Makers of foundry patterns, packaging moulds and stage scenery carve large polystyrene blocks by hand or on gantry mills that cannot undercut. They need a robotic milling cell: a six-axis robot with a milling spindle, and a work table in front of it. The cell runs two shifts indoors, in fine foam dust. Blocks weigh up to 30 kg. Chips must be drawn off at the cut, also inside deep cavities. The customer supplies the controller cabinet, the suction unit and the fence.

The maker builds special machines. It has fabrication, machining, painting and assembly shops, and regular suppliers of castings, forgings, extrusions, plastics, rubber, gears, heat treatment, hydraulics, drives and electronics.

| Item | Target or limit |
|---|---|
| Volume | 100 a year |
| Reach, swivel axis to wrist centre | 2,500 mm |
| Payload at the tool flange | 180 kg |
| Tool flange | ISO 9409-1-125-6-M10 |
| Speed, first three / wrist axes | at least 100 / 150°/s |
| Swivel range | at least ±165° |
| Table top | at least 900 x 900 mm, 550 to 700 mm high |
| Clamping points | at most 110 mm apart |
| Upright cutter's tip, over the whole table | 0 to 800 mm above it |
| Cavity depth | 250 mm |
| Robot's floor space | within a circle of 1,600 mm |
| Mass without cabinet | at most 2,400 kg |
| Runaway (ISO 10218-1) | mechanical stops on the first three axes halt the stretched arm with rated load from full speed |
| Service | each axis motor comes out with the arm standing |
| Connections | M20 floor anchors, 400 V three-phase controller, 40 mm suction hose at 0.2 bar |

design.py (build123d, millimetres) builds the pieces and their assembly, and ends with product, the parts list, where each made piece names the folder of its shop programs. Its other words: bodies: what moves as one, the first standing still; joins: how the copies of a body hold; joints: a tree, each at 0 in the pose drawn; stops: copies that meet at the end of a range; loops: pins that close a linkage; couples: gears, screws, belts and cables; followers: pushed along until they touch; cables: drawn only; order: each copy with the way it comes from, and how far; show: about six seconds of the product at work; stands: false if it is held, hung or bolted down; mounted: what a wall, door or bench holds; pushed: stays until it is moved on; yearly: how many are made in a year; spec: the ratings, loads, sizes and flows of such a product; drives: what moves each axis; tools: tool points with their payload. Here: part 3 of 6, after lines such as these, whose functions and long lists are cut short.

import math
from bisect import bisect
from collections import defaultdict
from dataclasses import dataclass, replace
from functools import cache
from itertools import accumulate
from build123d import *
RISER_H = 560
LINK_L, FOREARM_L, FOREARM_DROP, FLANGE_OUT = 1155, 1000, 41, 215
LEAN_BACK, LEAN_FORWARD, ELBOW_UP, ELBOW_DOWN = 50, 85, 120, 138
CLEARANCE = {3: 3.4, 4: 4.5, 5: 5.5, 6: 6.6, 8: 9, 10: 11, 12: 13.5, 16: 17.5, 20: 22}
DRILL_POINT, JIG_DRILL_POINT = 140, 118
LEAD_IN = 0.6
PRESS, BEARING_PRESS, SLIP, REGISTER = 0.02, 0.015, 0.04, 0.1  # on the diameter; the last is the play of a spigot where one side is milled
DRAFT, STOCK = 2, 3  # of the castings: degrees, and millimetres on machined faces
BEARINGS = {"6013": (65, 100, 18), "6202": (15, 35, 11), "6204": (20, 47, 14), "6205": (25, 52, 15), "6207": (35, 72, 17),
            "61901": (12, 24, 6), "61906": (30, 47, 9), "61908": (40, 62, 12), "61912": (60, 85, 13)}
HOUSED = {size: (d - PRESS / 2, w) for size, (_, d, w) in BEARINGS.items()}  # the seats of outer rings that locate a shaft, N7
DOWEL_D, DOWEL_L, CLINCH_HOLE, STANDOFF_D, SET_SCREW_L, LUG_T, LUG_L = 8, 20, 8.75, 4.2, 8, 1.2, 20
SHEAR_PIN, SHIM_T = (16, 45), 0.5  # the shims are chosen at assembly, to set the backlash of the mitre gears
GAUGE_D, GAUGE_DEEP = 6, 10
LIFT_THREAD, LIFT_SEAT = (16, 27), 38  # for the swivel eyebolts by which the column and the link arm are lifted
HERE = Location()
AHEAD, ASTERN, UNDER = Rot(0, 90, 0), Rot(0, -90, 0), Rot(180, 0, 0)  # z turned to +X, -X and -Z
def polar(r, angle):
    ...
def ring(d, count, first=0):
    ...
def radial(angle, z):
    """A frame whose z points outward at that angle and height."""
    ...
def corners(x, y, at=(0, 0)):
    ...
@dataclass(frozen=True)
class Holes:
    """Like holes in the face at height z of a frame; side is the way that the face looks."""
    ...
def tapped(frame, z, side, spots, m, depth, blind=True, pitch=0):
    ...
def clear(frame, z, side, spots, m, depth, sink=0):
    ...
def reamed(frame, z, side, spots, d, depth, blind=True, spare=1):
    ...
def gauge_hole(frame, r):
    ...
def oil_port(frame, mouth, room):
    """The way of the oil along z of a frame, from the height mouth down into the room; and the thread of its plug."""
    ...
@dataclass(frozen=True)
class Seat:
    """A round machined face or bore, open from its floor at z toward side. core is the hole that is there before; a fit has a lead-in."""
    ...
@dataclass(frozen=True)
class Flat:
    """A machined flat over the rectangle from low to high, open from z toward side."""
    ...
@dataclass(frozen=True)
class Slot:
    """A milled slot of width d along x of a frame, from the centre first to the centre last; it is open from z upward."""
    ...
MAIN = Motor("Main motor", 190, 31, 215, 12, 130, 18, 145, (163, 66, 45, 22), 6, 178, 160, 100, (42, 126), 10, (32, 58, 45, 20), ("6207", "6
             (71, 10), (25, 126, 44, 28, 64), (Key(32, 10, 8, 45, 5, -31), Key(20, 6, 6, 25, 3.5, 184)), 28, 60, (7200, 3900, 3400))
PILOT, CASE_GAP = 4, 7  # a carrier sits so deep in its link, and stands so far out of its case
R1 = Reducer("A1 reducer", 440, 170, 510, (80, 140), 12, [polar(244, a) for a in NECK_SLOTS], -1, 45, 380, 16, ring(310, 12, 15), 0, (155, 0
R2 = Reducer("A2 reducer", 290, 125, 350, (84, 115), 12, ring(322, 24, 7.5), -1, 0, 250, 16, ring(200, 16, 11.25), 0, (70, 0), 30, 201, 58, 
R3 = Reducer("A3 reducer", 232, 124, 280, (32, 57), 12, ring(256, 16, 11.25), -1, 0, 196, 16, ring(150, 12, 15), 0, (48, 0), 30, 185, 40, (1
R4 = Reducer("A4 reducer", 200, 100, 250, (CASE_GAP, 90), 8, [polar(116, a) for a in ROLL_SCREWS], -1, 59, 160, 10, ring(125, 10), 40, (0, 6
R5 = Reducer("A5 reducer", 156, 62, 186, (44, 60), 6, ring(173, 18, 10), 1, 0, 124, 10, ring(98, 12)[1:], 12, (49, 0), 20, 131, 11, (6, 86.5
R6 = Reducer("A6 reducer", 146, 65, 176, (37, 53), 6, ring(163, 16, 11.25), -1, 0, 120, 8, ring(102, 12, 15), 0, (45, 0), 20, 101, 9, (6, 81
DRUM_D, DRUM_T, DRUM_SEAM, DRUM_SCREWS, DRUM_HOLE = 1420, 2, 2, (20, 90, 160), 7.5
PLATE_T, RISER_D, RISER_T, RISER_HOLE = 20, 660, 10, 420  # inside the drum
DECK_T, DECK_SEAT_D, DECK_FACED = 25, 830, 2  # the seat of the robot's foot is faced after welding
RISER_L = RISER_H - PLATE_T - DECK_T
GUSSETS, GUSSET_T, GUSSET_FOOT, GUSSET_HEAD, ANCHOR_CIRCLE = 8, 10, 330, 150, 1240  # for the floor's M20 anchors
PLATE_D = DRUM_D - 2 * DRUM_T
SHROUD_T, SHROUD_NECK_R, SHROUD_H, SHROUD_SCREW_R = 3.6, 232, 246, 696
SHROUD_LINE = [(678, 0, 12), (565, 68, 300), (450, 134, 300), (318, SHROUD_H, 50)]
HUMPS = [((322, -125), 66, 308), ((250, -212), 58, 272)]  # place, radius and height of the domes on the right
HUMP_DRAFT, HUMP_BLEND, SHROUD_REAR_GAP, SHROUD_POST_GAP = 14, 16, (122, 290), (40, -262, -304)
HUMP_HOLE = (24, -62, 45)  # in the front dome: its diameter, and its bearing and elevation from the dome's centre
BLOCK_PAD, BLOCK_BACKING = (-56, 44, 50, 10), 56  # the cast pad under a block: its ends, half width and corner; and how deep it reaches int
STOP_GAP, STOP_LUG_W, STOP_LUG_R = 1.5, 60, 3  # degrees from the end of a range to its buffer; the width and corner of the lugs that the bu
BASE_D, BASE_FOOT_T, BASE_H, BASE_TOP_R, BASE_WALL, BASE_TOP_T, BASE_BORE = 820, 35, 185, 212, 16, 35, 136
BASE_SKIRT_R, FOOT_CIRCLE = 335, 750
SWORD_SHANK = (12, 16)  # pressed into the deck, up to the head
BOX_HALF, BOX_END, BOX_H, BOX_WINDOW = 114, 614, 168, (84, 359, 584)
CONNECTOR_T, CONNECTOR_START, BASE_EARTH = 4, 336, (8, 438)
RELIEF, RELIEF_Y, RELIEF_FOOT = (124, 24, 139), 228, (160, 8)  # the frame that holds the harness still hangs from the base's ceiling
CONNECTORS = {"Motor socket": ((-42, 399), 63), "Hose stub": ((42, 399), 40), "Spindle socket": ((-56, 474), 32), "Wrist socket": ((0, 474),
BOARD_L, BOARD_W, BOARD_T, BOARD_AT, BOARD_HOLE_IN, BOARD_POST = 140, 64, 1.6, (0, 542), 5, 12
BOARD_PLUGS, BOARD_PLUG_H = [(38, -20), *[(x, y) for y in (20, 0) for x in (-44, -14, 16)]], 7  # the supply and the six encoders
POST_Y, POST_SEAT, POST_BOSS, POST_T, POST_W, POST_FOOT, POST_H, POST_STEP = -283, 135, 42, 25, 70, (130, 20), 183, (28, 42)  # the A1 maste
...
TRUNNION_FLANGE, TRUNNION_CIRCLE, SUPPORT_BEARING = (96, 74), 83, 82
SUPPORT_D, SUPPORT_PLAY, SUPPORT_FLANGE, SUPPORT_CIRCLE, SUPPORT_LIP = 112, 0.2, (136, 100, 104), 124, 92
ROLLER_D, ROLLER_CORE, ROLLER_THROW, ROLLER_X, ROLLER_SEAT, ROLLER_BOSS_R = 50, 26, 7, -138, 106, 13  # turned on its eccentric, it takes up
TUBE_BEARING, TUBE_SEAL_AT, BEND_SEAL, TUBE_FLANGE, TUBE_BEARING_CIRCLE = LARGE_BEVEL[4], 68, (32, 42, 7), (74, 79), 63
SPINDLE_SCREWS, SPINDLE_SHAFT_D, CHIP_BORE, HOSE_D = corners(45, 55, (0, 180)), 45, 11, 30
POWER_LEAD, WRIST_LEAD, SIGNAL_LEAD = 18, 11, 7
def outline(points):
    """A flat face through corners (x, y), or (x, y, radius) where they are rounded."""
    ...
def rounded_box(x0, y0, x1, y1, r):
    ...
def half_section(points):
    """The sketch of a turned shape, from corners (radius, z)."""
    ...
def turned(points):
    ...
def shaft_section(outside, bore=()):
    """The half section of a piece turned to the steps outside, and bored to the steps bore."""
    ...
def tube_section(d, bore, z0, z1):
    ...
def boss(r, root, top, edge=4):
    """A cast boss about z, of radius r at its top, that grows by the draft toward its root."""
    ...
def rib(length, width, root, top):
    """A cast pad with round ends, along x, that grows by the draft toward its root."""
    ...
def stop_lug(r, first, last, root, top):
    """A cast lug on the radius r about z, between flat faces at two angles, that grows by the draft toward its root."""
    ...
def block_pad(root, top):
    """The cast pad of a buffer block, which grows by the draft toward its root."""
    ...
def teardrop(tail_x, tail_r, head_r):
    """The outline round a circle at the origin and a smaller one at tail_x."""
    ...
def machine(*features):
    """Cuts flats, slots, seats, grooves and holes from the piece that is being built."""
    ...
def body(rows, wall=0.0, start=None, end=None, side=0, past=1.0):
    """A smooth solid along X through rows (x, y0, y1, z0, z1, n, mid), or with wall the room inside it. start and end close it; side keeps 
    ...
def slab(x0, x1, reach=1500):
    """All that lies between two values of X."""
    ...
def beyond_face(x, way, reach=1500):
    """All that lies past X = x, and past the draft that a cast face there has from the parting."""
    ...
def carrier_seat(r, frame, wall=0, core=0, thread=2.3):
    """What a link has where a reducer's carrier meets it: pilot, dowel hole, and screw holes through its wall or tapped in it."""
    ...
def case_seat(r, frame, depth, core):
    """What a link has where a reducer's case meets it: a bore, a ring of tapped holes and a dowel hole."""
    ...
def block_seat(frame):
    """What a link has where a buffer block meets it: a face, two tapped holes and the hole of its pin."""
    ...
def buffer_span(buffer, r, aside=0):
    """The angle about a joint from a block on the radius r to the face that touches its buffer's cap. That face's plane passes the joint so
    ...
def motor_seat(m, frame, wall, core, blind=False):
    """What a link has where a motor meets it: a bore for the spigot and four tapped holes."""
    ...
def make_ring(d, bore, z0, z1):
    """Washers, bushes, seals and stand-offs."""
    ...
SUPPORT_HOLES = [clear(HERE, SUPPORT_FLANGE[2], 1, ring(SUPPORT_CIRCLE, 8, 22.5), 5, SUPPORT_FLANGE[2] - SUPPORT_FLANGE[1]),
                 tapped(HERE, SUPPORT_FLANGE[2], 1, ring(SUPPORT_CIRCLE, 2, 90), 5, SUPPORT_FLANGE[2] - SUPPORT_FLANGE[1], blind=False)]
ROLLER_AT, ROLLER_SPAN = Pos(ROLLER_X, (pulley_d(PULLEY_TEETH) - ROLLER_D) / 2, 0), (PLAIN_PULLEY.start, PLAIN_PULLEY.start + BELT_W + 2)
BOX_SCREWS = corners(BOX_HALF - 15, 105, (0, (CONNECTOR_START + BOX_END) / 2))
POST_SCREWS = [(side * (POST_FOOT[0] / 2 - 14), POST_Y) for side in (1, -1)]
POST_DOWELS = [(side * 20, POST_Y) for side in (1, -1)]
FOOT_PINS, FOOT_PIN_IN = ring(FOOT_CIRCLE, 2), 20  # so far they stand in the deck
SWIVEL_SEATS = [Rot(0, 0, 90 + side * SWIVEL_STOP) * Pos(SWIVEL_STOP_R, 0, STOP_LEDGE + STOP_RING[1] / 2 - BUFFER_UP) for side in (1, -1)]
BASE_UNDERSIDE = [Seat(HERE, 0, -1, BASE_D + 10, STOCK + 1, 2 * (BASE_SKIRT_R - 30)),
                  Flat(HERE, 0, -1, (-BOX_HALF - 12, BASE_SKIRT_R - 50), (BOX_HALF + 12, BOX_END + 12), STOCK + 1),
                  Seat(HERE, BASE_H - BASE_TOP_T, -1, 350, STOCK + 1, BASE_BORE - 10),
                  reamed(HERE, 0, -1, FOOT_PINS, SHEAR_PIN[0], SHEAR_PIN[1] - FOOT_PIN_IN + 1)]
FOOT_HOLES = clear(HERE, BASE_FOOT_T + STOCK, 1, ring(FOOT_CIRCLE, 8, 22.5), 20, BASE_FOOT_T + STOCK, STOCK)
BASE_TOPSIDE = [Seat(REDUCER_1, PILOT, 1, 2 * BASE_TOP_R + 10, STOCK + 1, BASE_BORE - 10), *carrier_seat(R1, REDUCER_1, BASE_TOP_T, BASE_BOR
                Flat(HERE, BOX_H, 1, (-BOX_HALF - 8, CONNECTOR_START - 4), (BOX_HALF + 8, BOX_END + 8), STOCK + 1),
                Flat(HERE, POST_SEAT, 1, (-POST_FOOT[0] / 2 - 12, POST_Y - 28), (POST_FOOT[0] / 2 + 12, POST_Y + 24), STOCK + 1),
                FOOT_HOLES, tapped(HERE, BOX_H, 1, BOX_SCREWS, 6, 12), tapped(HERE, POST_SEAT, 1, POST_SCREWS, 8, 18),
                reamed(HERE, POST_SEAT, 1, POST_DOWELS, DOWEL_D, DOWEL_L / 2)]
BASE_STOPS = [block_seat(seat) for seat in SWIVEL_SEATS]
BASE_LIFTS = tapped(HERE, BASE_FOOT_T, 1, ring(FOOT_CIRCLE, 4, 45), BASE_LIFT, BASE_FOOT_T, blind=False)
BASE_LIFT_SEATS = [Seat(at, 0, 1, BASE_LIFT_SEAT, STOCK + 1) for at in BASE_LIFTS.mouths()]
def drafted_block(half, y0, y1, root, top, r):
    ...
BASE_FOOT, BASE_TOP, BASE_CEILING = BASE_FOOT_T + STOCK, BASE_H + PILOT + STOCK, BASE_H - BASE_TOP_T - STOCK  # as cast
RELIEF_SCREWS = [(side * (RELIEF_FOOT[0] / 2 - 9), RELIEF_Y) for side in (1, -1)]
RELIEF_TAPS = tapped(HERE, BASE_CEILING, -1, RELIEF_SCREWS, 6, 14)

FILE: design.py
@cache
def base_skin():
    with BuildPart() as part:
        revolve(half_section([(0, -STOCK), (BASE_D / 2, -STOCK), (BASE_D / 2 - 2, BASE_FOOT, 6), (BASE_SKIRT_R, BASE_FOOT, 20), (BASE_TOP_R + 2, BASE_TOP - 26, 30),
                              (BASE_TOP_R, BASE_TOP, 4), (0, BASE_TOP)]), Axis.Z)
        add(drafted_block(BOX_HALF, BASE_TOP_R / 2, BOX_END, -STOCK, BOX_H + STOCK, 20))
        add(Pos(0, POST_Y, 0) * rib(POST_FOOT[0] + 14, POST_BOSS, BASE_FOOT_T, POST_SEAT + STOCK))
        add([seat * block_pad(BASE_FOOT_T - seat.position.Z, STOCK) for seat in SWIVEL_SEATS])
    return part.part


@cache
def base_room():
    inner = BASE_SKIRT_R - BASE_WALL
    with BuildPart() as part:
        revolve(half_section([(0, -STOCK), (inner, -STOCK), (inner - 2, BASE_FOOT - 6, 20), (BASE_TOP_R - 8, BASE_CEILING, 20), (BASE_BORE / 2 + 2, BASE_CEILING, 5),
                              (BASE_BORE / 2, BASE_TOP), (0, BASE_TOP)]), Axis.Z)
        add(drafted_block(BOX_HALF - BASE_WALL, BASE_TOP_R / 2, BOX_END - BASE_WALL, -STOCK, BASE_CEILING, 12))
        add(drafted_block(*BOX_WINDOW, BASE_CEILING - 1, BOX_H + STOCK, 12))
        add([seat * Rot(0, 0, -90) * drafted_block(*PAD_HOLLOW, -STOCK - seat.position.Z, -PAD_ROOF, 12) for seat in SWIVEL_SEATS])
    return part.part


@cache
def make_base_frame():
    with BuildPart() as part:
        add(base_skin())
        add(base_room(), mode=Mode.SUBTRACT)
        machine(*BASE_UNDERSIDE, *BASE_TOPSIDE, *BASE_STOPS[0], *BASE_STOPS[1], RELIEF_TAPS, *BASE_LIFT_SEATS, BASE_LIFTS)
        r, top = STOP_SPIGOT / 2, BASE_H + PILOT  # the spigot and the ledge on which the stop ring turns
        revolve(half_section([(r, STOP_LEDGE), (r + 20, STOP_LEDGE), (r + 20, top), (r - LEAD_IN, top), (r, top - LEAD_IN)]), Axis.Z, mode=Mode.SUBTRACT)
    return part.part

def stop_ring_outline():
    apex = DOG_FINGER[0] / 2 / math.sin(math.radians(TAB_FLARE))
    half = (TAB_REACH - apex) * math.tan(math.radians(TAB_FLARE))
    with BuildSketch() as plan:
        Circle(STOP_RING[0] / 2)
        add(outline([(0, apex), (half, TAB_REACH, 3), (-half, TAB_REACH, 3)]))
        fillet([corner for corner in plan.vertices() if corner.Y < STOP_RING[0] / 2 and abs(corner.X) < half], 2)
        Circle((STOP_SPIGOT + STOP_PLAY) / 2, mode=Mode.SUBTRACT)
    return plan.face()


def dog_outline():
    """A head that lies on reducer 1's case, and a finger that reaches down past the stop ring's rim."""
    (wide, high), (finger, reach) = DOG_HEAD, DOG_FINGER
    right = [(finger / 2, -reach, 3), (finger / 2, -high / 2, 3), (wide / 2, -high / 2, 4), (wide / 2, high / 2, 4)]
    return outline(right + [(-x, y, r) for x, y, r in right[::-1]])


DOG_HOLES = [clear(HERE, DOG_T, 1, DOG_SCREWS, 12, DOG_T, 13), reamed(HERE, DOG_T, 1, DOG_PINS, SHEAR_PIN[0], DOG_T, blind=False)]


COLUMN_UNDERSIDE = [Seat(LEVEL, 0, -1, NECK_D + 10, STOCK + 6, GEAR_ROOM[0] - 10),
                    *case_seat(R1, LEVEL * Pos(0, 0, -R1.flange[1]), R1.length - R1.flange[1] + 2, GEAR_ROOM[0] - 10),
                    Seat(LEVEL, GEAR_ROOM[1] + 12, -1, CABLE_TUBE[0], 12, CABLE_BORE - 10, fit=True), Seat(LEVEL, NECK_H + 8, -1, CABLE_BORE, NECK_H - GEAR_ROOM[1] - 4, CABLE_BORE - 10)]
COLUMN_DECK = [Flat(LEVEL, DECK_H, 1, (-NECK_D / 2 - 5, -DECK_FRONT), (NECK_D / 2 + 5, NECK_D / 2 + 5), 10),
               motor_seat(MAIN, LEVEL * MOTOR_1, DECK_H - GEAR_ROOM[1] + 1, 0)[0],
               *[tapped(LEVEL * MOTOR_1, 0, 1, [(x, y) for x, y in MAIN.bolts if (x > 0) == blind], MAIN.bolt, DECK_H - GEAR_ROOM[1] + 2 * blind, blind) for blind in (False, True)],
               tapped(LEVEL, DECK_H, 1, CARRIER_SCREWS, 16, DECK_H - GEAR_ROOM[1], blind=False), reamed(LEVEL, DECK_H, 1, SHEAR_PINS, SHEAR_PIN[0], SHEAR_PIN_IN + 1),
               tapped(LEVEL, DECK_H, 1, FILLER_PLUGS, PLUG_THREAD, DECK_H - GEAR_ROOM[1], blind=False, pitch=1.5),
               tapped(LEVEL, DECK_H, 1, BUNDLE_SCREWS, 6, 12), tapped(LEVEL, DECK_H, 1, DECK_LIFTS, *LIFT_THREAD)]
SHOULDER_SPAN = STOP_GAP + buffer_span("Buffer", SHOULDER_BLOCK[1])
TOWER_STOPS = [sorted(SHOULDER_BLOCK[0] + side * (lean + SHOULDER_SPAN + more) for more in (0, TOWER_STOP_SPAN)) for side, lean in ((-1, LEAN_BACK), (1, LEAN_FORWARD))]  # angles from upright, forward
TOWER_LIFT = SHOULDER * Pos(*polar(TOWER_STOP_R, sum(TOWER_STOPS[0]) / 2), STOP_OUT + TOWER_LIFT_SUNK)
COLUMN_LEFT = [Seat(SHOULDER, TOWER_FACE, -1, 2 * TOWER_BOSS_R + 6, STOCK + 1, MAIN.spigot - 12), *case_seat(R2, SHOULDER * REDUCER_2, 11, MAIN.spigot - 12),
               Seat(TOWER_LIFT, 0, -1, LIFT_SEAT, TOWER_LIFT_SUNK + 1), tapped(TOWER_LIFT, 0, -1, [(0, 0)], *LIFT_THREAD)]
COLUMN_RIGHT = [Seat(SHOULDER, 0, 1, MOTOR_WINDOW - 22, STOCK + 1, MAIN.spigot - 16), *motor_seat(MAIN, SHOULDER, -TOWER_FACE - 11, MAIN.spigot - 16)]
NECK_EDGE = NECK_ROUND + 4
NECK_PORT_AXIS = LEVEL * Rot(0, 0, NECK_PORT[0]) * Pos(NECK_D / 2 - NECK_EDGE, 0, NECK_H + 6 - NECK_EDGE) * Rot(0, 90 - NECK_PORT[1], 0)
COLUMN_DIMPLE = Holes(NECK_PORT_AXIS, NECK_EDGE + 1, 1, [(0, 0)], NECK_DIMPLE[0], NECK_DIMPLE[1] + 1, blind=True, point=JIG_DRILL_POINT)
COLUMN_PORT = oil_port(NECK_PORT_AXIS, NECK_EDGE - NECK_DIMPLE[1] - 8, -42)
TOWER_ROWS = [(*row, TOWER_FULL, 0) for row in TOWER]


def brow(wall=0):
    return Solid.make_loft([Pos(x, y, z - wall * (k > 0)) * Wire.make_circle(r - wall) for k, (z, x, y, r) in enumerate(BROW)], ruled=True)


@cache
def column_skin():
    with BuildPart() as neck:
        add(LEVEL * turned([(0, -20), (NECK_D / 2, -20), (NECK_D / 2, NECK_H + 6, NECK_EDGE), (0, NECK_H + 6)]))
        add([beyond_face(-STOCK - 3, -1), beyond_face(NECK_H + 5, 1)], mode=Mode.SUBTRACT)
    with BuildPart() as part:
        add(body(TOWER_ROWS, end=(50, "dome")))
        add(beyond_face(TOWER[0][0], -1), mode=Mode.SUBTRACT)
        add(neck.part)
        add(SHOULDER * boss(TOWER_BOSS_R - 2, 0, TOWER_FACE - STOCK))
        add(brow())
        (x0, x1), (y0, y1) = PLINTH
        add(Solid.make_loft([Pos(0, 0, z) * rounded_box(x0 - g, y0 - g, x1 + g, y1 + g, PLINTH_R + g).outer_wire()
                             for z, g in ((0, 1.7), (PLINTH_OUT + 8, 0), (PLINTH_OUT + 2, -2.5), (PLINTH_OUT, -8))], ruled=True))
        add([SHOULDER * stop_lug(TOWER_STOP_R, *angles, 0, STOP_OUT) for angles in TOWER_STOPS])
        add(SHOULDER * stop_lug(TOWER_STOP_R, *TOWER_STOPS[0], 0, TOWER_STOP_HEEL))
    return part.part


def tower_windows():
    """The openings for reducer 2's input and for motor 2."""
    return [SHOULDER * boss(MAIN.spigot / 2 - 7, STOCK + 4, TOWER_FACE - 35), SHOULDER * boss(MOTOR_WINDOW / 2, STOCK + 1, TOWER[0][4] + 18)]


@cache
def tower_room():
    with BuildPart() as part:
        add(body(TOWER_ROWS, TOWER_WALL, end=(50, "dome")))
        add(slab(0, TOWER_ROOM), mode=Mode.SUBTRACT)
        add(SHOULDER * boss(TOWER_BOSS_R - 6, TOWER_FACE - 10, STOCK), mode=Mode.SUBTRACT)
        add([*tower_windows(), brow(TOWER_WALL + 12)])
    return part.part


def neck_room():
    r, bore = GEAR_ROOM[0] / 2, CABLE_BORE / 2 - 4
    return LEVEL * turned([(0, -20), (r + 8, -20), (r + 8, 20, 4), (r, 28), (r - 1, GEAR_ROOM[1], 6), (bore, GEAR_ROOM[1], 3), (bore, NECK_H + 10), (0, NECK_H + 10)])


@cache
def make_column():
    with BuildPart() as part:
        add(column_skin())
        add([tower_room(), neck_room()], mode=Mode.SUBTRACT)
        machine(*COLUMN_UNDERSIDE, *COLUMN_DECK, *COLUMN_LEFT, *COLUMN_RIGHT, COLUMN_DIMPLE, *COLUMN_PORT)
    return part.part


LINK_ROWS = [(*row, LINK_FULL, LINK_PARTING) for row in LINK]
LINK_HEAD = Pos(LINK_L, 0, 0)
HUB_FACE = REDUCER_2.position.Z
HEAD_COVER_SCREWS = ring((HEAD_OPENING + HEAD_COVER) / 2, 4, 45)
LINK_INNER_HUB = [Seat(REDUCER_2, PILOT, 1, 2 * HUB_SKIRT_R - 6, STOCK + 1), *carrier_seat(R2, REDUCER_2, HUB_WALL), *block_seat(BUFFER_SEATS[0])]
LINK_INNER_HEAD = [Seat(LINK_HEAD, HEAD_FACE, 1, 2 * HEAD_BOSS_R + 8, STOCK + 1), *carrier_seat(R3, LINK_HEAD * REDUCER_3, HEAD_WALL), *block_seat(BUFFER_SEATS[1])]
LINK_GAUGES = [gauge_hole(radial(90, HUB_FACES[1] - 12), HUB_R - 1), gauge_hole(LINK_HEAD * radial(-90, HEAD_FACE - 24), LINK[8][2] - 1)]  # upright, and square to the forearm
LINK_OUTER_HUB = [Seat(HERE, HUB_FACE - HUB_WALL, -1, 2 * HUB_DISH - 16, STOCK + 1),
                  Seat(CRANK, LUG_FACES[1], -1, LUG_W + 12, STOCK + 1), Seat(CRANK, LUG_FACES[1] + LUG_BORE_L, -1, PIN_D, LUG_BORE_L, PIN_D - 14, fit=True),
                  Flat(HERE, LINK_PARTING + 50, -1, (-HUB_R - 24, -40), (0.8 - HUB_R, 40), 76)]
LINK_OUTER_HEAD = [Seat(LINK_HEAD, HEAD_COVER_Z, -1, HEAD_COVER + 2, 80, HEAD_OPENING - 8), Seat(LINK_HEAD * REDUCER_3, -HEAD_WALL, -1, HEAD_OPENING - 4, STOCK + 1),
                   tapped(LINK_HEAD, HEAD_COVER_Z, -1, HEAD_COVER_SCREWS, 5, 10)]
for cuts, seat in zip((LINK_OUTER_HUB, LINK_OUTER_HEAD), CLAMP_SEATS):
    cuts += [Flat(seat, 0, -1, (-CLAMP_FOOT[0] / 2 - 8, -CLAMP_FOOT[1] / 2 - 6), (CLAMP_FOOT[0] / 2 + 8, CLAMP_FOOT[1] / 2 + 6), STOCK + 1), tapped(seat, 0, -1, CLAMP_SCREWS, 8, 14)]
HOLDER_HOLES = clear(HOLDER_SEAT, -HOLDER_WALL[1], -1, HOLDER_SCREWS, 8, HOLDER_WALL[1], HOLDER_WALL[1] - HOLDER_WALL[0])
LINK_EYES = [Pos(x, y, LINK_LIFT_Z) * Rot(90, 0, 0) for x, y in LINK_LIFTS]
LINK_REAR = [cut for at in LINK_EYES for cut in (Seat(at, 0, 1, LIFT_SEAT, 10), tapped(at, 0, 1, [(0, 0)], LIFT_THREAD[0], LINK_LIFT_BOSS[1], blind=False))]


def hub_relief():
    """The hollow on the outer side of the shoulder hub, which opens the link arm's mouth."""
    floor, face, out = HUB_FACE - HUB_WALL - STOCK, HUB_FACES[0], LINK[5][3] - 20
    return turned([(0, floor), (HUB_DISH - 2, floor, 5), (HUB_DISH, face, 4), (HUB_RELIEF_R, face, 24), (HUB_RELIEF_R + 12, out), (0, out)])


@cache
def link_skin():
    outer, inner = HUB_FACES
    with BuildPart() as part:
        add(body(LINK_ROWS, end=(LINK_NOSE, "z")))
        revolve(half_section([(0, outer - 2), (HUB_R - 1, outer - 2, 10), (HUB_R + 1, LINK_PARTING), (HUB_R - 3, inner, 5), (0, inner)]), Axis.Z)
        add([CRANK * Rot(0, 0, CRANK_ANGLE) * Pos(-24, 0, 0) * rib(LUG_W + 48, LUG_W, LINK_PARTING, LUG_FACES[1] - STOCK)
             .fuse(rib(LUG_W + 48 + 0.35, LUG_W + 0.35, LINK_PARTING, LUG_FACES[0]))])
        add(LINK_HEAD * boss(HEAD_BOSS_R, HEAD_FACE - 20, HEAD_FACE + STOCK))
        add([seat * block_pad(LINK_PARTING - seat.position.Z, STOCK) for seat in BUFFER_SEATS])
        add([seat * rib(CLAMP_FOOT[0] + 8, CLAMP_FOOT[1] + 4, 30, -STOCK) for seat in CLAMP_SEATS])
        add([hub_relief(), *[CRANK * boss(PIN_D / 2 - 6, z, LINK_PARTING, 0) for z in (LUG_FACES[0] + 1, LUG_FACES[1] - STOCK - 1)]], mode=Mode.SUBTRACT)
        revolve(half_section([(0, HUB_FACE + PILOT + STOCK), (HUB_SKIRT_R, HUB_FACE + PILOT + STOCK, 2), (HUB_SKIRT_R + 3, inner + 1), (0, inner + 1)]), Axis.Z, mode=Mode.SUBTRACT)
    return part.part


def link_windows():
    """The openings in the outer wall: for the conduit, and for the screws of the elbow."""
    (x, y), length, width = CONDUIT_WINDOW
    return [Pos(x, y, 0) * rib(length, width, -300, LINK[5][3] - 10), LINK_HEAD * boss(HEAD_OPENING / 2 - 3, HEAD_FACE - PILOT - HEAD_WALL - STOCK - 2, LINK[7][3])]


@cache
def link_room():
    with BuildPart() as part:
        add(body(LINK_ROWS[1:], LINK_WALL, end=(LINK_NOSE, "z")))
        add(slab(LINK_ROOM[0] - 60, LINK[-1][0]), mode=Mode.INTERSECT)
        add(turned([(0, HUB_FACES[0] - 12), (HUB_R - 5, HUB_FACES[0] - 12, 10), (HUB_R - 3, HUB_FACES[1]), (0, HUB_FACES[1])]), mode=Mode.SUBTRACT)
        add(LINK_HEAD * boss(HEAD_BOSS_R - 14, HEAD_FACE, HEAD_FACE - PILOT - HEAD_WALL - STOCK), mode=Mode.SUBTRACT)
        add(LINK_HEAD * boss(HEAD_COVER / 2 + 8, LINK[7][3], HEAD_COVER_Z + 18), mode=Mode.SUBTRACT)
        add([seat * block_pad(0, -BLOCK_BACKING) for seat in BUFFER_SEATS] + [seat * rib(CLAMP_FOOT[0], 30, 0, 34) for seat in CLAMP_SEATS], mode=Mode.SUBTRACT)
        add([HOLDER_SEAT * Rot(0, 0, 90) * rib(HOLDER[1] + 8, HOLDER[0] - 8, -HOLDER_WALL[1], 0), *[at * boss(LINK_LIFT_BOSS[0], 0, -LINK_LIFT_BOSS[1]) for at in LINK_EYES]], mode=Mode.SUBTRACT)
        add(link_windows())
    return part.part


@cache
def make_link_arm():
    with BuildPart() as part:
        add(link_skin())
        add(link_room(), mode=Mode.SUBTRACT)
        machine(*LINK_INNER_HUB, *LINK_INNER_HEAD, *LINK_OUTER_HUB, *LINK_OUTER_HEAD, *LINK_GAUGES, HOLDER_HOLES, *LINK_REAR)
    return part.part


ARM_ROWS = [(*row, 0) for row in ARM]
ELBOW_FACE = REDUCER_3.position.Z + R3.seat
MOTOR_3 = Pos(0, 0, MOTOR_3_Z)
ELBOW_SPAN = STOP_GAP + buffer_span("Elbow buffer", ELBOW_BLOCK[1])
ARM_STOP = (ELBOW_BLOCK[0] + ELBOW_UP + ELBOW_SPAN - 360, ELBOW_BLOCK[0] - ELBOW_DOWN - ELBOW_SPAN)  # the angles of the lug's two faces
ARM_LEFT = [Seat(HERE, ELBOW_FACE, -1, 2 * ELBOW_BOSS_R + 8, STOCK + 1, R3.body_d - 12), *case_seat(R3, REDUCER_3, R3.length - R3.seat + 1, ELBOW_OPENING - 4)]
ARM_RIGHT = [Seat(MOTOR_3, 0, 1, 2 * MOTOR_PAD_R + 14, STOCK + 1, MAIN.spigot - 12), *motor_seat(MAIN, MOTOR_3, MOTOR_PAD_T, MAIN.spigot - 12),
             Flat(Pos(*DRESS_PAD[0], 0), DRESS_PAD_Z, 1, (-62, -50), (62, 50), STOCK + 1), tapped(HERE, DRESS_PAD_Z, 1, DRESS_SCREWS, 8, 18)]
ARM_WINDOWS = [[Flat(at, 0, 1, (-WINDOW_COVER[0] / 2 - 12, -WINDOW_COVER[1] / 2 - 12), (WINDOW_COVER[0] / 2 + 12, WINDOW_COVER[1] / 2 + 12), STOCK + 1),
                Slot(at, -WINDOW_WALL, WINDOW[1], (WINDOW[1] - WINDOW[0]) / 2, (WINDOW[0] - WINDOW[1]) / 2, WINDOW_WALL),
                tapped(at, 0, 1, WINDOW_SCREWS, 5, WINDOW_WALL - 2, blind=False)] for at in BELT_WINDOWS]
WRIST_CLAMP = Pos(FIN_AT[0], WRIST_CLAMP_Y, FIN_T / 2) * Rot(0, 180, 0)
ARM_FIN = [Flat(WRIST_CLAMP, 0, -1, (-FIN[0] / 2 - 15, -45), (FIN[0] / 2 + 15, 30), STOCK + 1), tapped(WRIST_CLAMP, 0, -1, CLAMP_SCREWS, 8, FIN_T, blind=False)]
ARM_BACK = [Flat(REAR, 0, 1, (MOTOR_PLATE_SIDES[0] - 6, -MOTOR_PLATE / 2 - 6), (MOTOR_PLATE_SIDES[1] + 6, MOTOR_PLATE / 2 + 6), 8),
            Seat(REAR, ARM_REAR - BULKHEAD[0], 1, BULKHEAD_FACE, BULKHEAD[0] - ELBOW_BOSS_REAR + 1, BULKHEAD_HOLE - 4),
            *[Seat(REAR * Pos(*spot, 0), ARM_REAR - BULKHEAD[0], 1, WASHER_SEAT, BULKHEAD[0] - ELBOW_BOSS_REAR + 1) for spot in ring(BULKHEAD_CIRCLE, 3)],
            Seat(REAR, ARM_REAR - BULKHEAD[1] - 1, 1, BULKHEAD_RELIEF, BULKHEAD[1] - BULKHEAD[0] + 1, BULKHEAD_HOLE - 4),
            Seat(REAR, ARM_REAR - BULKHEAD[0] - BEARINGS["61912"][2], 1, *HOUSED["61912"], BULKHEAD_RELIEF, fit=True),
            tapped(REAR, ARM_REAR - BULKHEAD[0], 1, ring(BULKHEAD_CIRCLE, 3), 6, 12), tapped(REAR, 0, 1, PLATE_SCREWS, 8, 19), reamed(REAR, 0, 1, PLATE_DOWELS, DOWEL_D, DOWEL_L / 2)]
ARM_EYES = Holes(HERE, FIN_T / 2, 1, [(x, y - ARM_LUG_EYE[1]) for x, y in ARM_LUGS], ARM_LUG_EYE[0], FIN_T)
ARM_AHEAD = [Seat(REDUCER_4, R4.seat, -1, R4.flange_d + 14, 8, FRONT_FLANGE[1] - 6), *case_seat(R4, REDUCER_4, R4.length - R4.seat + 1, FRONT_FLANGE[1] - 6)]


@cache
def arm_skin():
    with BuildPart() as part:
        add(body(ARM_ROWS))
        add([beyond_face(ARM_REAR - 2 * STOCK, -1), beyond_face(ARM_FRONT + 2 * STOCK, 1)], mode=Mode.SUBTRACT)
        add(boss(ELBOW_BOSS_R, -10, ELBOW_FACE - STOCK))
        add(boss(MOTOR_PAD_R, 20, MOTOR_3_Z + STOCK))
        add(stop_lug(ARM_STOP_R, *ARM_STOP, ARM_STOP_BACK, ARM_STOP_OUT))
        add(Pos(*DRESS_PAD[0], 0) * rib(*DRESS_PAD[1:], 60, DRESS_PAD_Z + STOCK))
        add([at * rib(WINDOW_COVER[0] + 2, WINDOW_COVER[1] + 2, -WINDOW_WALL, STOCK - 1) for at in BELT_WINDOWS])
        add([Pos(*FIN_AT, 0) * rib(FIN[0] + grow, FIN[1] + grow, 0, top) for grow, top in ((0, FIN_T / 2 + STOCK), (0.4, -FIN_T / 2))])
        add([Pos(*at, 0) * Rot(0, 0, 90) * rib(*ARM_LUG, 0, side * FIN_T / 2) for at in ARM_LUGS for side in (1, -1)])
    return part.part


@cache
def arm_room():
    flange, opening = FRONT_FLANGE
    with BuildPart() as part:
        add(body(ARM_ROWS, ARM_WALL))
        add([slab(BULKHEAD[0] - STOCK, BULKHEAD[1]), slab(ARM_FRONT - flange, ARM_FRONT + 20)], mode=Mode.SUBTRACT)
        add([boss(ELBOW_BOSS_R - 6, ELBOW_FACE, ELBOW_BOSS_BACK).cut(slab(ARM_REAR, ELBOW_BOSS_REAR)), boss(MOTOR_PAD_R - 6, MOTOR_3_Z, MOTOR_3_Z - MOTOR_PAD_T).cut(slab(ARM_REAR, BULKHEAD[0]))],
            mode=Mode.SUBTRACT)
        add(slab(*ARM_STOP_RIB).split(Plane.XY.offset(ARM_STOP_BACK), Keep.BOTTOM), mode=Mode.SUBTRACT)
        add([REAR * Pos(u, v, 0) * boss(REAR_BOSS_R, 20, -REAR_BOSS_L, 8) for u, v in PLATE_SCREWS + PLATE_DOWELS], mode=Mode.SUBTRACT)
        add(FOREARM * AHEAD * turned([(0, BULKHEAD[0] - 10), (BULKHEAD_HOLE / 2, BULKHEAD[0] - 10), (BULKHEAD_HOLE / 2, ARM_FRONT - 60), (opening / 2, ARM_FRONT - 50),
                                      (opening / 2, ARM_FRONT + 10), (0, ARM_FRONT + 10)]))
        floor = ELBOW_FACE + R3.length - R3.seat + 1 - STOCK
        revolve(half_section([(0, ELBOW_FACE - 10), (R3.body_d / 2 - 4, ELBOW_FACE - 10), (R3.body_d / 2 - 6, floor, 3), (ELBOW_OPENING / 2, floor), (ELBOW_OPENING / 2 - 12, -10),
                              (MAIN.spigot / 2 - 5, 20), (MAIN.spigot / 2 - 4, MOTOR_3_Z + 10), (0, MOTOR_3_Z + 10)]), Axis.Z)
    return part.part


@cache
def make_arm_housing():
    with BuildPart() as part:
        add(arm_skin())
        add(arm_room(), mode=Mode.SUBTRACT)
        machine(*ARM_LEFT, *ARM_RIGHT, *ARM_WINDOWS[0], *ARM_WINDOWS[1], *ARM_FIN, *ARM_BACK, *ARM_AHEAD, ARM_EYES)
    return part.part


def window_cover_outline():
    length, width, _ = WINDOW_COVER
    return pierced(rounded_box(-length / 2, -width / 2, length / 2, width / 2, width / 2 - 2), (CLEARANCE[5], WINDOW_SCREWS))


CROSS = Pos(APEX, 0, 0)
FORK_BACK_FRAME = Pos(FORK_REAR, 0, 0) * ASTERN
CARTRIDGE_SCREWS = ring(CARTRIDGE_CIRCLE, 4, 45)


def cover_screws(side):
    head, tail = FORK_HEAD_R[side] - FORK_RIM / 2 - 1, FORK_TAIL_R - FORK_RIM / 2 - 1
    return [polar(head, 45), polar(head, -45), (APEX / 2, (head + tail) / 2 + 1), (APEX / 2, -(head + tail) / 2 - 1), (APEX - tail, 0)]


def roller_seat(side):
    return (HERE if side > 0 else UNDER) * ROLLER_AT * Pos(0, ROLLER_THROW, ROLLER_SEAT)


def fork_side(side):
    """What is machined on either side of the fork: the cover's face, and the seats of the bearing cartridge and the tension roller."""
    r, floor = FORK_HEAD_R[side] + 4, CARTRIDGE_FLANGE[1] - SHIM_T
    return [Flat(HERE, side * FORK_SIDE, side, (APEX - FORK_TAIL_R - 4, -r), (r, r), STOCK + 1),
            Seat(CROSS, side * floor, side, CARTRIDGE_FLANGE[0] + 1, FORK_SIDE - floor, CARTRIDGE_D - 12), Seat(CROSS, 0, side, CARTRIDGE_D, floor, CARTRIDGE_D - 12, fit=True),
            tapped(CROSS, side * floor, side, CARTRIDGE_SCREWS, 5, 13), tapped(HERE, side * FORK_SIDE, side, cover_screws(side), 5, 11),
            Seat(roller_seat(side), 0, 1, 2 * ROLLER_BOSS_R + 6, STOCK + 1), tapped(roller_seat(side), 0, 1, [(0, 0)], 6, ROLLER_SEAT - FORK_GAP, blind=False)]


RING_T = R5.seat + REDUCER_5.position.Z - FORK_RINGS[1][1]  # of the fork, under reducer 5's flange
FORK_RIGHT = [*fork_side(1), Seat(REDUCER_5, R5.seat, 1, R5.flange_d + 2, FORK_SIDE - REDUCER_5.position.Z - R5.seat, R5.body_d - 12),
              *[replace(cut, depth=RING_T, blind=False) if isinstance(cut, Holes) and cut.pitch else cut for cut in case_seat(R5, REDUCER_5, RING_T, R5.body_d - 12)]]
FORK_LEFT = [*fork_side(-1), Seat(HERE, -SUPPORT_FLANGE[1], -1, SUPPORT_FLANGE[0] + 1, 4, SUPPORT_D - 12),
             Seat(HERE, -FORK_RINGS[-1][1], -1, SUPPORT_D, SUPPORT_FLANGE[1] - FORK_RINGS[-1][1], SUPPORT_D - 12, fit=True), tapped(HERE, -SUPPORT_FLANGE[1], -1, SUPPORT_HOLES[0].spots, 5, 14)]
TUBE_SEAT, ROOM_END = FORK_REAR - APEX + TUBE_FLANGE[0] - SHIM_T, FORK_REAR - BEVEL_ROOM[1] - 2  # from the fork's back face
FORK_BACK = [Seat(FORK_BACK_FRAME, PILOT, 1, 2 * FORK_NECK[0][0] + 8, STOCK + 4), *carrier_seat(R4, FORK_BACK_FRAME, thread=2.5),
             Seat(FORK_BACK_FRAME, TUBE_SEAT, 1, CARTRIDGE_FLANGE[0] + 1, -TUBE_SEAT), Seat(FORK_BACK_FRAME, ROOM_END, 1, CARTRIDGE_D, TUBE_SEAT - ROOM_END, fit=True),
             tapped(FORK_BACK_FRAME, TUBE_SEAT, 1, CARTRIDGE_SCREWS, 5, 13)]
FORK_PORTS = [cut for a in (90, -90) for cut in oil_port(CROSS * radial(a, 0), 95, BEVEL_ROOM[0] / 2 - 1)]
FORK_GAUGES = [gauge_hole(Pos(FORK_REAR + 10, 0, 0) * radial(-90, 0), FORK_NECK[0][0]), gauge_hole(radial(-90, FORK_RINGS[1][1] + 12), FORK_RINGS[1][0] + 1)]


def cheek(side, z0, z1, inset=0):
    """The outline of a side of the fork, which narrows outward by the draft; with inset, of the tray in it, which widens."""
    slope = math.tan(math.radians(DRAFT)) * (-1 if inset else 1)
    return Solid.make_loft([Pos(0, 0, side * z) * teardrop(APEX, FORK_TAIL_R - inset + slope * (FORK_SIDE - z), FORK_HEAD_R[side] - inset + slope * (FORK_SIDE - z)).outer_wire()
                            for z in (z0, z1)], ruled=True)


@cache
def fork_skin():
    with BuildPart() as part:
        add(AHEAD * turned([(0, FORK_NECK[0][1]), *FORK_NECK, (0, FORK_NECK[-1][1])]))
        add([beyond_face(FORK_REAR - PILOT - STOCK - 2, -1), beyond_face(FORK_NECK[-1][1] - 1, 1)], mode=Mode.SUBTRACT)
        add([cheek(side, 0, FORK_SIDE + STOCK) for side in (1, -1)])
        add([cheek(side, TRAY_FLOOR, FORK_SIDE + STOCK, FORK_RIM) for side in (1, -1)], mode=Mode.SUBTRACT)
        add([roller_seat(side) * boss(ROLLER_BOSS_R, TRAY_FLOOR - ROLLER_SEAT - 1, STOCK, 2) for side in (1, -1)])
    return part.part

def fork_gap():
    reach, lean = FORK_HEAD_R[1] + 25, FORK_GAP * math.tan(math.radians(DRAFT))
    with BuildPart() as part:
        extrude(Plane.XZ * outline([(FORK_BRIDGE - lean, 0), (FORK_BRIDGE, -FORK_GAP, 16), (reach, -FORK_GAP), (reach + lean, 0), (reach, FORK_GAP), (FORK_BRIDGE, FORK_GAP, 16)]),
                2 * reach, both=True)
        add([Rot(0, 0, turn) * beyond_face(reach, 1) for turn in (90, -90)], mode=Mode.SUBTRACT)
    return part.part


FORK_BORES = [(HERE, 1, R5.body_d), (HERE, -1, SUPPORT_D), (CROSS, 1, CARTRIDGE_D), (CROSS, -1, CARTRIDGE_D)]


def fork_bores():
    """As cast: for reducer 5, for the support bearing, and for the two cartridges."""
    return [at * boss(d / 2 - 6, 0, side * TRAY_FLOOR, 0) for at, side, d in FORK_BORES]


@cache
def fork_rooms():
    """The gap between the sides, and the room of the bevel gears."""
    d, x0, x1 = BEVEL_ROOM
    with BuildPart() as gap:
        add(fork_gap())
        add([boss(r, side * FORK_SIDE, side * z) for side, (r, z) in FORK_RINGS.items()], mode=Mode.SUBTRACT)
        add(fork_bores()[:2])
    with BuildPart() as gears:
        add(AHEAD * turned([(0, x0), (d / 2, x0, 8), (d / 2, x1, 20), (0, x1)]))
        add(fork_bores()[2:])
    return gap.part, gears.part


@cache
def make_wrist_fork():
    with BuildPart() as part:
        add(fork_skin())
        add(list(fork_rooms()), mode=Mode.SUBTRACT)
        machine(*FORK_RIGHT, *FORK_LEFT, *FORK_BACK, *FORK_PORTS, *FORK_GAUGES)
    return part.part


def cover_cuts(side):
    r, top = FORK_HEAD_R[side] + 6, COVER_RISE[2]
    return [Flat(HERE, 0, -1, (APEX - FORK_TAIL_R - 6, -r), (r, r), STOCK)], [clear(HERE, top, 1, cover_screws(side), 5, top, top - COVER_BOSS[1] + 2)]


def cover_skin(side, wall=0):
    head, rise = FORK_HEAD_R[side], COVER_RISE if side > 0 else (*COVER_RISE[:2], COVER_RISE[2] - 2)
    rows = [(x, -r, r, -h, h, COVER_FULL, 1 - STOCK) for x, r, h in zip((APEX - FORK_TAIL_R, APEX / 2, head), (FORK_TAIL_R, (FORK_TAIL_R + head) / 2 + 1, head), rise)]
    return body(rows, wall, start=(FORK_TAIL_R, "dome"), end=(head, "dome"), side=1)


def cover_room(side):
    return cover_skin(side, COVER_WALL)


def cover_bosses(side):
    return [Pos(x, y, 0) * boss(COVER_BOSS[0] - 1, 1 - STOCK, COVER_BOSS[1] + 6, 2) for x, y in cover_screws(side)]


@cache
def make_wrist_cover(side):
    with BuildPart() as part:
        add(cover_skin(side))
        add(cover_room(side), mode=Mode.SUBTRACT)
        add(cover_bosses(side))
        for cuts in cover_cuts(side):
            machine(*cuts)
    return part.part


NOSE_FACE = REDUCER_6.position.X - R6.seat
TRUNNION_SCREWS = ring(TRUNNION_CIRCLE, 6, 30)
SWING_RIGHT = [Seat(HERE, SWING_FACES[1], 1, R5.body_d + 8, SWING_NECK[1] - SWING_FACES[1]), *carrier_seat(R5, REDUCER_5, thread=2)]
SWING_LEFT = [Seat(HERE, SWING_FACES[0], -1, 2 * SWING_R + 6, STOCK + 1, 2 * SWING_ROOM_R - 6),
              Seat(HERE, 2 - SMALL_GEAR_BEARING, -1, TRUNNION_D, -SWING_FACES[0] - SMALL_GEAR_BEARING + 2, 2 * SWING_ROOM_R - 6, fit=True), tapped(HERE, SWING_FACES[0], -1, TRUNNION_SCREWS, 5, 12)]
NECK_BORE = (12, SMALL_GEAR_BEARING + BEARINGS["6204"][2] + 9)  # along X: the gear passes through it, and the bearing behind the gear floats in it
SWING_AHEAD = [Seat(REDUCER_6, R6.seat, -1, R6.flange_d + 8, STOCK + 3, 2 * SWING_ROOM_R - 6), *case_seat(R6, REDUCER_6, R6.length - R6.seat + 1, 2 * SWING_ROOM_R - 6),
               Seat(AHEAD, NECK_BORE[0], 1, BEARINGS["6204"][1], NECK_BORE[1] - NECK_BORE[0], BEARINGS["6204"][1] - 2 * STOCK, fit=True)]
SWING_PORTS = [cut for a in (90, -90) for cut in oil_port(radial(a, -10), SWING_R, SWING_ROOM_R - 1)]
SWING_GAUGE = gauge_hole(radial(-90, SWING_FACES[1] - 14), SWING_R)


@cache
def swing_skin():
    root_r, neck_r, neck_end, flange_start = SWING_NECK
    with BuildPart() as part:
        revolve(half_section([(0, SWING_FACES[0] - STOCK), (SWING_R - 2.5, SWING_FACES[0] - STOCK, 6), (SWING_R, 0), (SWING_R - 2, SWING_FACES[1] + STOCK, 4), (0, SWING_FACES[1] + STOCK)]), Axis.Z)
        add(AHEAD * turned([(0, 40), (root_r - 20, 40), (neck_r, neck_end, 5), (R6.flange_d / 2, flange_start, 4), (R6.flange_d / 2, NOSE_FACE + 10), (0, NOSE_FACE + 10)]))
        add(beyond_face(NOSE_FACE + STOCK + 2, 1), mode=Mode.SUBTRACT)
    return part.part


@cache
def swing_room():
    r, neck = SWING_ROOM_R, BEARINGS["6204"][1] / 2 - STOCK
    with BuildPart() as part:
        revolve(half_section([(0, SWING_FACES[0] - 10), (r, SWING_FACES[0] - 10), (r, r + 2, 10), (0, r + 2)]), Axis.Z)
        add(AHEAD * turned([(0, 0), (neck, 0), (neck, NECK_BORE[1] - 2), (r - 1, NECK_BORE[1] - 1), (r + 14, SWING_NECK[2] + 8, 20), (r + 14, NOSE_FACE + 10), (0, NOSE_FACE + 10)]))
    return part.part


@cache
def make_swing_housing():
    with BuildPart() as part:
        add(swing_skin())
        add(swing_room(), mode=Mode.SUBTRACT)
        machine(*SWING_RIGHT, *SWING_LEFT, *SWING_AHEAD, *SWING_PORTS, SWING_GAUGE)
    return part.part


# ======== Riser, shroud and connector plate

def rim_taps(z=PLATE_T / 2):
    return [tapped(radial(a + half, z), PLATE_D / 2, 1, [(0, 0)], 6, 13) for half in (0, 180) for a in DRUM_SCREWS]


SHROUD_SCREWS, DECK_SEAT = ring(2 * SHROUD_SCREW_R, 6), DECK_T - DECK_FACED
DECK_CUTS = [Seat(HERE, DECK_SEAT, 1, DECK_SEAT_D, DECK_FACED, RISER_HOLE), Flat(HERE, DECK_SEAT, 1, (-BOX_HALF - 10, FOOT_CIRCLE / 2), (BOX_HALF + 10, PLATE_D / 2 + 12), DECK_FACED),
             tapped(HERE, DECK_SEAT, 1, FOOT_HOLES.spots, 20, DECK_SEAT, blind=False),
             *[reamed(HERE, DECK_SEAT, 1, [spot], d, DECK_SEAT, blind=False) for spot, d in zip(FOOT_PINS, (SHEAR_PIN[0], SWORD_SHANK[0]))]]
DECK_RIM = [*rim_taps(DECK_T - PLATE_T / 2), tapped(HERE, DECK_T, 1, SHROUD_SCREWS, 6, 12)]


def riser_plate_outline(anchors):
    with BuildSketch() as plate:
        Circle(PLATE_D / 2)
        Circle(RISER_HOLE / 2, mode=Mode.SUBTRACT)
        if anchors:
            with PolarLocations(ANCHOR_CIRCLE / 2, GUSSETS, 180 / GUSSETS):
                Circle(CLEARANCE[20] / 2, mode=Mode.SUBTRACT)
    return plate.face()


def make_floor_plate():
    with BuildPart() as part:
        extrude(riser_plate_outline(True), PLATE_T)
        machine(*rim_taps())
    return part.part


def make_deck():
    with BuildPart() as part:
        extrude(riser_plate_outline(False), DECK_T)
        machine(*DECK_CUTS, *DECK_RIM)
    return part.part


def make_riser_tube():
    return make_ring(RISER_D, RISER_D - 2 * RISER_T, 0, RISER_L)


def gusset_outline():
    high, snipe = RISER_L, 15
    return outline([(snipe, 0), (GUSSET_FOOT, 0), (GUSSET_FOOT, 30), (GUSSET_HEAD, high - 30), (GUSSET_HEAD, high), (snipe, high), (0, high - snipe), (0, snipe)])


def make_flat(face, t, *holes):
    """A piece that is cut from sheet or plate, and drilled."""
    with BuildPart() as part:
        extrude(face, t, dir=(0, 0, 1))
        machine(*holes)
    return part.part


def pierced(face, *groups):
    """A face less its round holes, in groups (diameter, places)."""
    return Face(face.outer_wire(), [*face.inner_wires(), *[Pos(*at) * Wire.make_circle(d / 2) for d, spots in groups for at in spots]])


DRUM_HOLES = [Holes(radial(a, z), DRUM_D / 2, 1, [(0, 0)], DRUM_HOLE, DRUM_T + 1) for a in DRUM_SCREWS for z in (PLATE_T / 2, RISER_H - PLATE_T / 2)]
DRUM_GAP = math.degrees(DRUM_SEAM / DRUM_D)


def make_drum_half():
    with BuildPart() as part:
        revolve(Rot(0, 0, DRUM_GAP) * tube_section(DRUM_D, PLATE_D, 0, RISER_H), Axis.Z, 180 - 2 * DRUM_GAP)
        machine(*DRUM_HOLES)
    return part.part


def shroud_form(side, t, reach=DRUM_D / 2):
    """The cone with its domes, t thicker than its inside."""
    line = [(reach, 0), *SHROUD_LINE, (0, SHROUD_H)]
    slopes = [math.atan2(b[1] - a[1], a[0] - b[0]) for a, b in zip(line, line[1:])]
    grown = [(reach, t)]
    for (r, z, radius), a, b in zip(SHROUD_LINE, slopes, slopes[1:]):
        out = t / math.cos((a - b) / 2)
        grown.append((r + out * math.sin((a + b) / 2), z + out * math.cos((a + b) / 2), radius + (t if b < a else -t)))
    with BuildPart() as part:
        revolve(half_section([(0, -10), (reach, -10), *grown, (0, SHROUD_H + t)]), Axis.Z)
        for at, r, top in HUMPS * (side > 0):
            a, r, top = math.radians(HUMP_DRAFT), r + t, top + t
            knee = r * math.tan(math.pi / 4 - a / 2) + 1
            add(Pos(*at, 0) * turned([(0, 0), (knee + top * math.tan(a), 0), (knee, top, r), (0, top)]))
        if side > 0:
            fillet([edge for edge in part.edges() if edge.geom_type not in (GeomType.LINE, GeomType.CIRCLE)], HUMP_BLEND - t)
    return part.part


def shroud_outline(side):
    """A half of the shroud from above, with its gaps for the connector box and the mastering post."""
    with BuildSketch() as plan:
        Circle(DRUM_D / 2)
        Circle(SHROUD_NECK_R, mode=Mode.SUBTRACT)
        add(rounded_box(-SHROUD_REAR_GAP[0], SHROUD_REAR_GAP[1], SHROUD_REAR_GAP[0], DRUM_D, 20), mode=Mode.SUBTRACT)
        add(rounded_box(-SHROUD_POST_GAP[0], SHROUD_POST_GAP[2], SHROUD_POST_GAP[0], SHROUD_POST_GAP[1], 6), mode=Mode.SUBTRACT)
        with Locations((-side * (DRUM_D - DRUM_SEAM) / 2, 0)):
            Rectangle(DRUM_D, 2 * DRUM_D, mode=Mode.SUBTRACT)
    return plan.face()


def shroud_holes(side):
    """Those of the screws are a size wider, so that the plastic can grow."""
    (at, r, top), (d, bearing, elevation) = HUMPS[1], HUMP_HOLE
    dome = Holes(Pos(*at, top - r) * Rot(0, 0, bearing) * Rot(0, 90 - elevation, 0), r + SHROUD_T + 2, 1, [(0, 0)], d, SHROUD_T + 6)
    return [clear(HERE, SHROUD_T, 1, [p for p in SHROUD_SCREWS if p[0] * side > 0], 8, SHROUD_T), *[dome] * (side > 0)]


def make_shroud(side):
    with BuildPart() as part:
        add(shroud_form(side, SHROUD_T, DRUM_D / 2 + 10))
        add(shroud_form(side, 0, DRUM_D / 2 + 20), mode=Mode.SUBTRACT)
        extrude(Pos(0, 0, -1) * shroud_outline(side), 2 * SHROUD_H, dir=(0, 0, 1), mode=Mode.INTERSECT)
        machine(*shroud_holes(side))
    return part.part


BOARD_HOLES = [(i * (BOARD_L / 2 - BOARD_HOLE_IN), j * (BOARD_W / 2 - BOARD_HOLE_IN)) for i in (-1, 0, 1) for j in (-1, 1)]
BOARD_POSTS = [(BOARD_AT[0] + x, BOARD_AT[1] + y) for x, y in BOARD_HOLES]


def connector_plate_outline():
    return pierced(rounded_box(-BOX_HALF, CONNECTOR_START, BOX_HALF, BOX_END, 20), (CLEARANCE[6], [*BOX_SCREWS, BASE_EARTH]), *[(d + 0.4, [at]) for at, d in CONNECTORS.values()])


STANDOFF_HOLES = Holes(HERE, CONNECTOR_T, 1, BOARD_POSTS, STANDOFF_D, CONNECTOR_T)


def make_panel_socket(d, bore):
    """A round socket or hose stub with a flange; its thread points to -z."""
    with BuildPart() as part:
        revolve(half_section([(bore / 2, -CONNECTOR_T - 12), (d / 2, -CONNECTOR_T - 12), (d / 2, 0), (d / 2 + 5, 0), (d / 2 + 5, 4), (d / 2, 4), (d / 2, 32, 1),
                              (d / 2 - 3, 32), (d / 2 - 3, 14), (bore / 2, 14)]), Axis.Z)
    return part.part


def board_outline():
    return pierced(rounded_box(-BOARD_L / 2, -BOARD_W / 2, BOARD_L / 2, BOARD_W / 2, 3), (3.2, BOARD_HOLES))


def under_socket(piece, x=0, y=0):
    at, _ = CONNECTORS[piece]
    return at[0] + x, at[1] + y, BOX_H - 12


def under_board(k):
    return BOARD_AT[0] + BOARD_PLUGS[k][0], BOARD_AT[1] - BOARD_PLUGS[k][1], BOX_H + CONNECTOR_T - BOARD_POST - BOARD_T - BOARD_PLUG_H


# What rises through the cable tube: diameter, start under the connector plate, place and height in the strain relief, and slot in the tube
HARNESS = {"motor 1": (POWER_LEAD, under_socket("Motor socket", 10, 10), (-4, 66), (30, 20)), "encoder 1": (SIGNAL_LEAD, under_board(1), (14, 18), (41, 2)),
           "motor 2": (POWER_LEAD, under_socket("Motor socket", 10, -10), (-14, 88), (26, -18)), "encoder 2": (SIGNAL_LEAD, under_board(2), (2, 18), (12, -38)),
           "hose": (HOSE_D, under_socket("Hose stub"), (32, 48), (0, 30)), "spindle": (POWER_LEAD, under_socket("Spindle socket"), (-44, 42), (-30, 20)),
           "motor 3": (POWER_LEAD, under_socket("Motor socket", -10, 10), (-36, 66), (-28, -4)), "wrist motors": (POWER_LEAD, under_socket("Wrist socket"), (-10, 42), (-4, 0)),
           "encoder 3": (SIGNAL_LEAD, under_board(3), (26, 18), (-18, -22)), "encoder 4": (SIGNAL_LEAD, under_board(4), (-22, 18), (-8, -22)),
           "encoder 5": (SIGNAL_LEAD, under_board(5), (-34, 18), (-28, -28)), "encoder 6": (SIGNAL_LEAD, under_board(6), (-10, 18), (-16, -34))}
RELIEF_HOLES = clear(HERE, BASE_CEILING - RELIEF_FOOT[1], -1, RELIEF_SCREWS, 6, RELIEF_FOOT[1])


def make_strain_relief():
    (wide, deep, high), (foot, sole) = RELIEF, RELIEF_FOOT
    right = [(foot / 2, BASE_CEILING), (foot / 2, BASE_CEILING - sole), (wide / 2, BASE_CEILING - sole), (wide / 2, BASE_CEILING - high, 8)]
    with BuildPart() as part:
        extrude(Plane.XZ.offset(-RELIEF_Y) * outline(right + [(-x, *rest) for x, *rest in right[::-1]]), deep / 2, both=True)
        for d, start, (x, low), _ in HARNESS.values():
            run = Vector(x, RELIEF_Y) - Vector(*start[:2])
            add(Solid.make_cylinder(d / 2 + 0.25, 2 * run.length, Plane((*start[:2], low), z_dir=run)), mode=Mode.SUBTRACT)
        machine(RELIEF_HOLES)
    return part.part


def make_column_grommet():
    return make_flat(pierced(Face(Wire.make_circle(CABLE_BORE / 2 + 0.2)), *[(d + 0.5, [slot]) for d, *_, slot in HARNESS.values()]), GROMMET_T)


BUNDLE_HOLES = clear(HERE, BUNDLE_LUG[1], 1, BUNDLE_SCREWS, 6, BUNDLE_LUG[1])


def make_bundle_clamp():
    """Its shells close on each lead; it is drawn shut, in one piece."""
    wide, thick = BUNDLE_LUG
    with BuildPart() as part:
        with BuildSketch():
            for x, y in BUNDLE_SCREWS:
                SlotCenterPoint((x / 2, y / 2), (x, y), wide)
        extrude(amount=thick)
        revolve(half_section([(0, 0), (CABLE_BORE / 2 - 0.5, 0), (CABLE_BORE / 2 - 0.5, BUNDLE_CLAMP_H, 2), (0, BUNDLE_CLAMP_H)]), Axis.Z)
        machine(BUNDLE_HOLES, *[Holes(HERE, BUNDLE_CLAMP_H, 1, [slot], d, BUNDLE_CLAMP_H) for d, *_, slot in HARNESS.values()])
    return part.part


def post_outline():
    """The mastering post, lying flat."""
    (foot, sole), half, (tip, step) = POST_FOOT, POST_W / 2, POST_STEP
    return outline([(-foot / 2, 0), (foot / 2, 0), (foot / 2, sole), (half, sole, 6), (half, POST_H - step, 3), (tip - half, POST_H - step, 10), (tip - half, POST_H, 10),
                    (-half, POST_H, 10), (-half, sole, 6), (-foot / 2, sole)])


POST_HOLES = [clear(Rot(-90, 0, 0), POST_FOOT[1], 1, [(x, -POST_T / 2) for x, _ in POST_SCREWS], 8, POST_FOOT[1]),
              reamed(Rot(-90, 0, 0), 0, -1, [(x, -POST_T / 2) for x, _ in POST_DOWELS], DOWEL_D, DOWEL_L / 2 + 1, spare=0), reamed(HERE, POST_T, 1, [POST_GAUGE], GAUGE_D, POST_T, blind=False)]


# ======== Counterbalance

JUNCTION_SCREWS = corners(55, JUNCTION[1] / 2 + JUNCTION_LUG / 2, (20, 0))
CARRIER_CUTS = [clear(HERE, CARRIER_T, 1, CARRIER_SCREWS, 16, CARRIER_T), reamed(HERE, CARRIER_T, 1, SHEAR_PINS, SHEAR_PIN[0], CARRIER_T, blind=False),
                tapped(Pos(*JUNCTION_AT), CARRIER_T, 1, JUNCTION_SCREWS, 8, 16)]
CHEEK_H = ANCHOR[1] - DECK_H - CARRIER_T
CHEEK_BORE = Seat(HERE, 0, 1, PIN_D, CHEEK_T, PIN_D - 2, fit=True)


def cheek_outline():
    return outline([(-CHEEK_FOOT, -CHEEK_H), (CHEEK_FOOT, -CHEEK_H), (CHEEK_R, CHEEK_R, CHEEK_R - 5), (-CHEEK_R, CHEEK_R, CHEEK_R - 5)])


EYE_PLAY = 1
CRANK_COLLAR = LUG_FACES[1] - BALANCER_SIDE - (EYE_W + EYE_PLAY) / 2
CRANK_PIN = [(PIN_D + 3 * PRESS, 2 - LUG_BORE_L, 0), (PIN_COLLAR, 0, CRANK_COLLAR), (PIN_D - SLIP, CRANK_COLLAR, CRANK_COLLAR + EYE_W + EYE_PLAY)]
ANCHOR_PIN = [(PIN_COLLAR, -6, 0), (PIN_D - SLIP, 0, 2 * CHEEK_T + EYE_W + EYE_PLAY)]


def pin_tap(steps):
    return tapped(HERE, steps[-1][2], 1, [(0, 0)], 10, 20)


def make_pin(steps):
    with BuildPart() as part:
        revolve(shaft_section(steps), Axis.Z)
        machine(pin_tap(steps))
    return part.part


def balancer_length(lean):
    return math.sqrt(ANCHOR_DISTANCE ** 2 + CRANK_R ** 2 - 2 * ANCHOR_DISTANCE * CRANK_R * math.cos(math.radians(lean)))


SHORTEST = balancer_length(0) - STROKE_SPARE
BORE_START = BARREL[1] + 10
ACCUMULATOR_TAPS = tapped(PORT_SIDE * Rot(-90, 0, 0), BARREL[0] / 2 + 4, 1, [(x, 0) for x in ACCUMULATORS_AT], PORT[0], PORT[1] + 3, blind=False, pitch=1.5)
MANIFOLDS_AT = [(x, BARREL[0] / 2 - 9) for x in MANIFOLDS_X]
SERVICE_TAPS = [tapped(PORT_SIDE, MANIFOLD[2], 1, [at], SERVICE_PORT[0], SERVICE_PORT[1] + 3, pitch=1.5) for at in MANIFOLDS_AT]
BREATHER_TAP = tapped(PORT_SIDE * UNDER, BARREL[0] / 2, 1, [(BORE_START + GALLERY_D, 0)], SERVICE_PORT[0], SERVICE_PORT[1] + 3, blind=False, pitch=1.5)
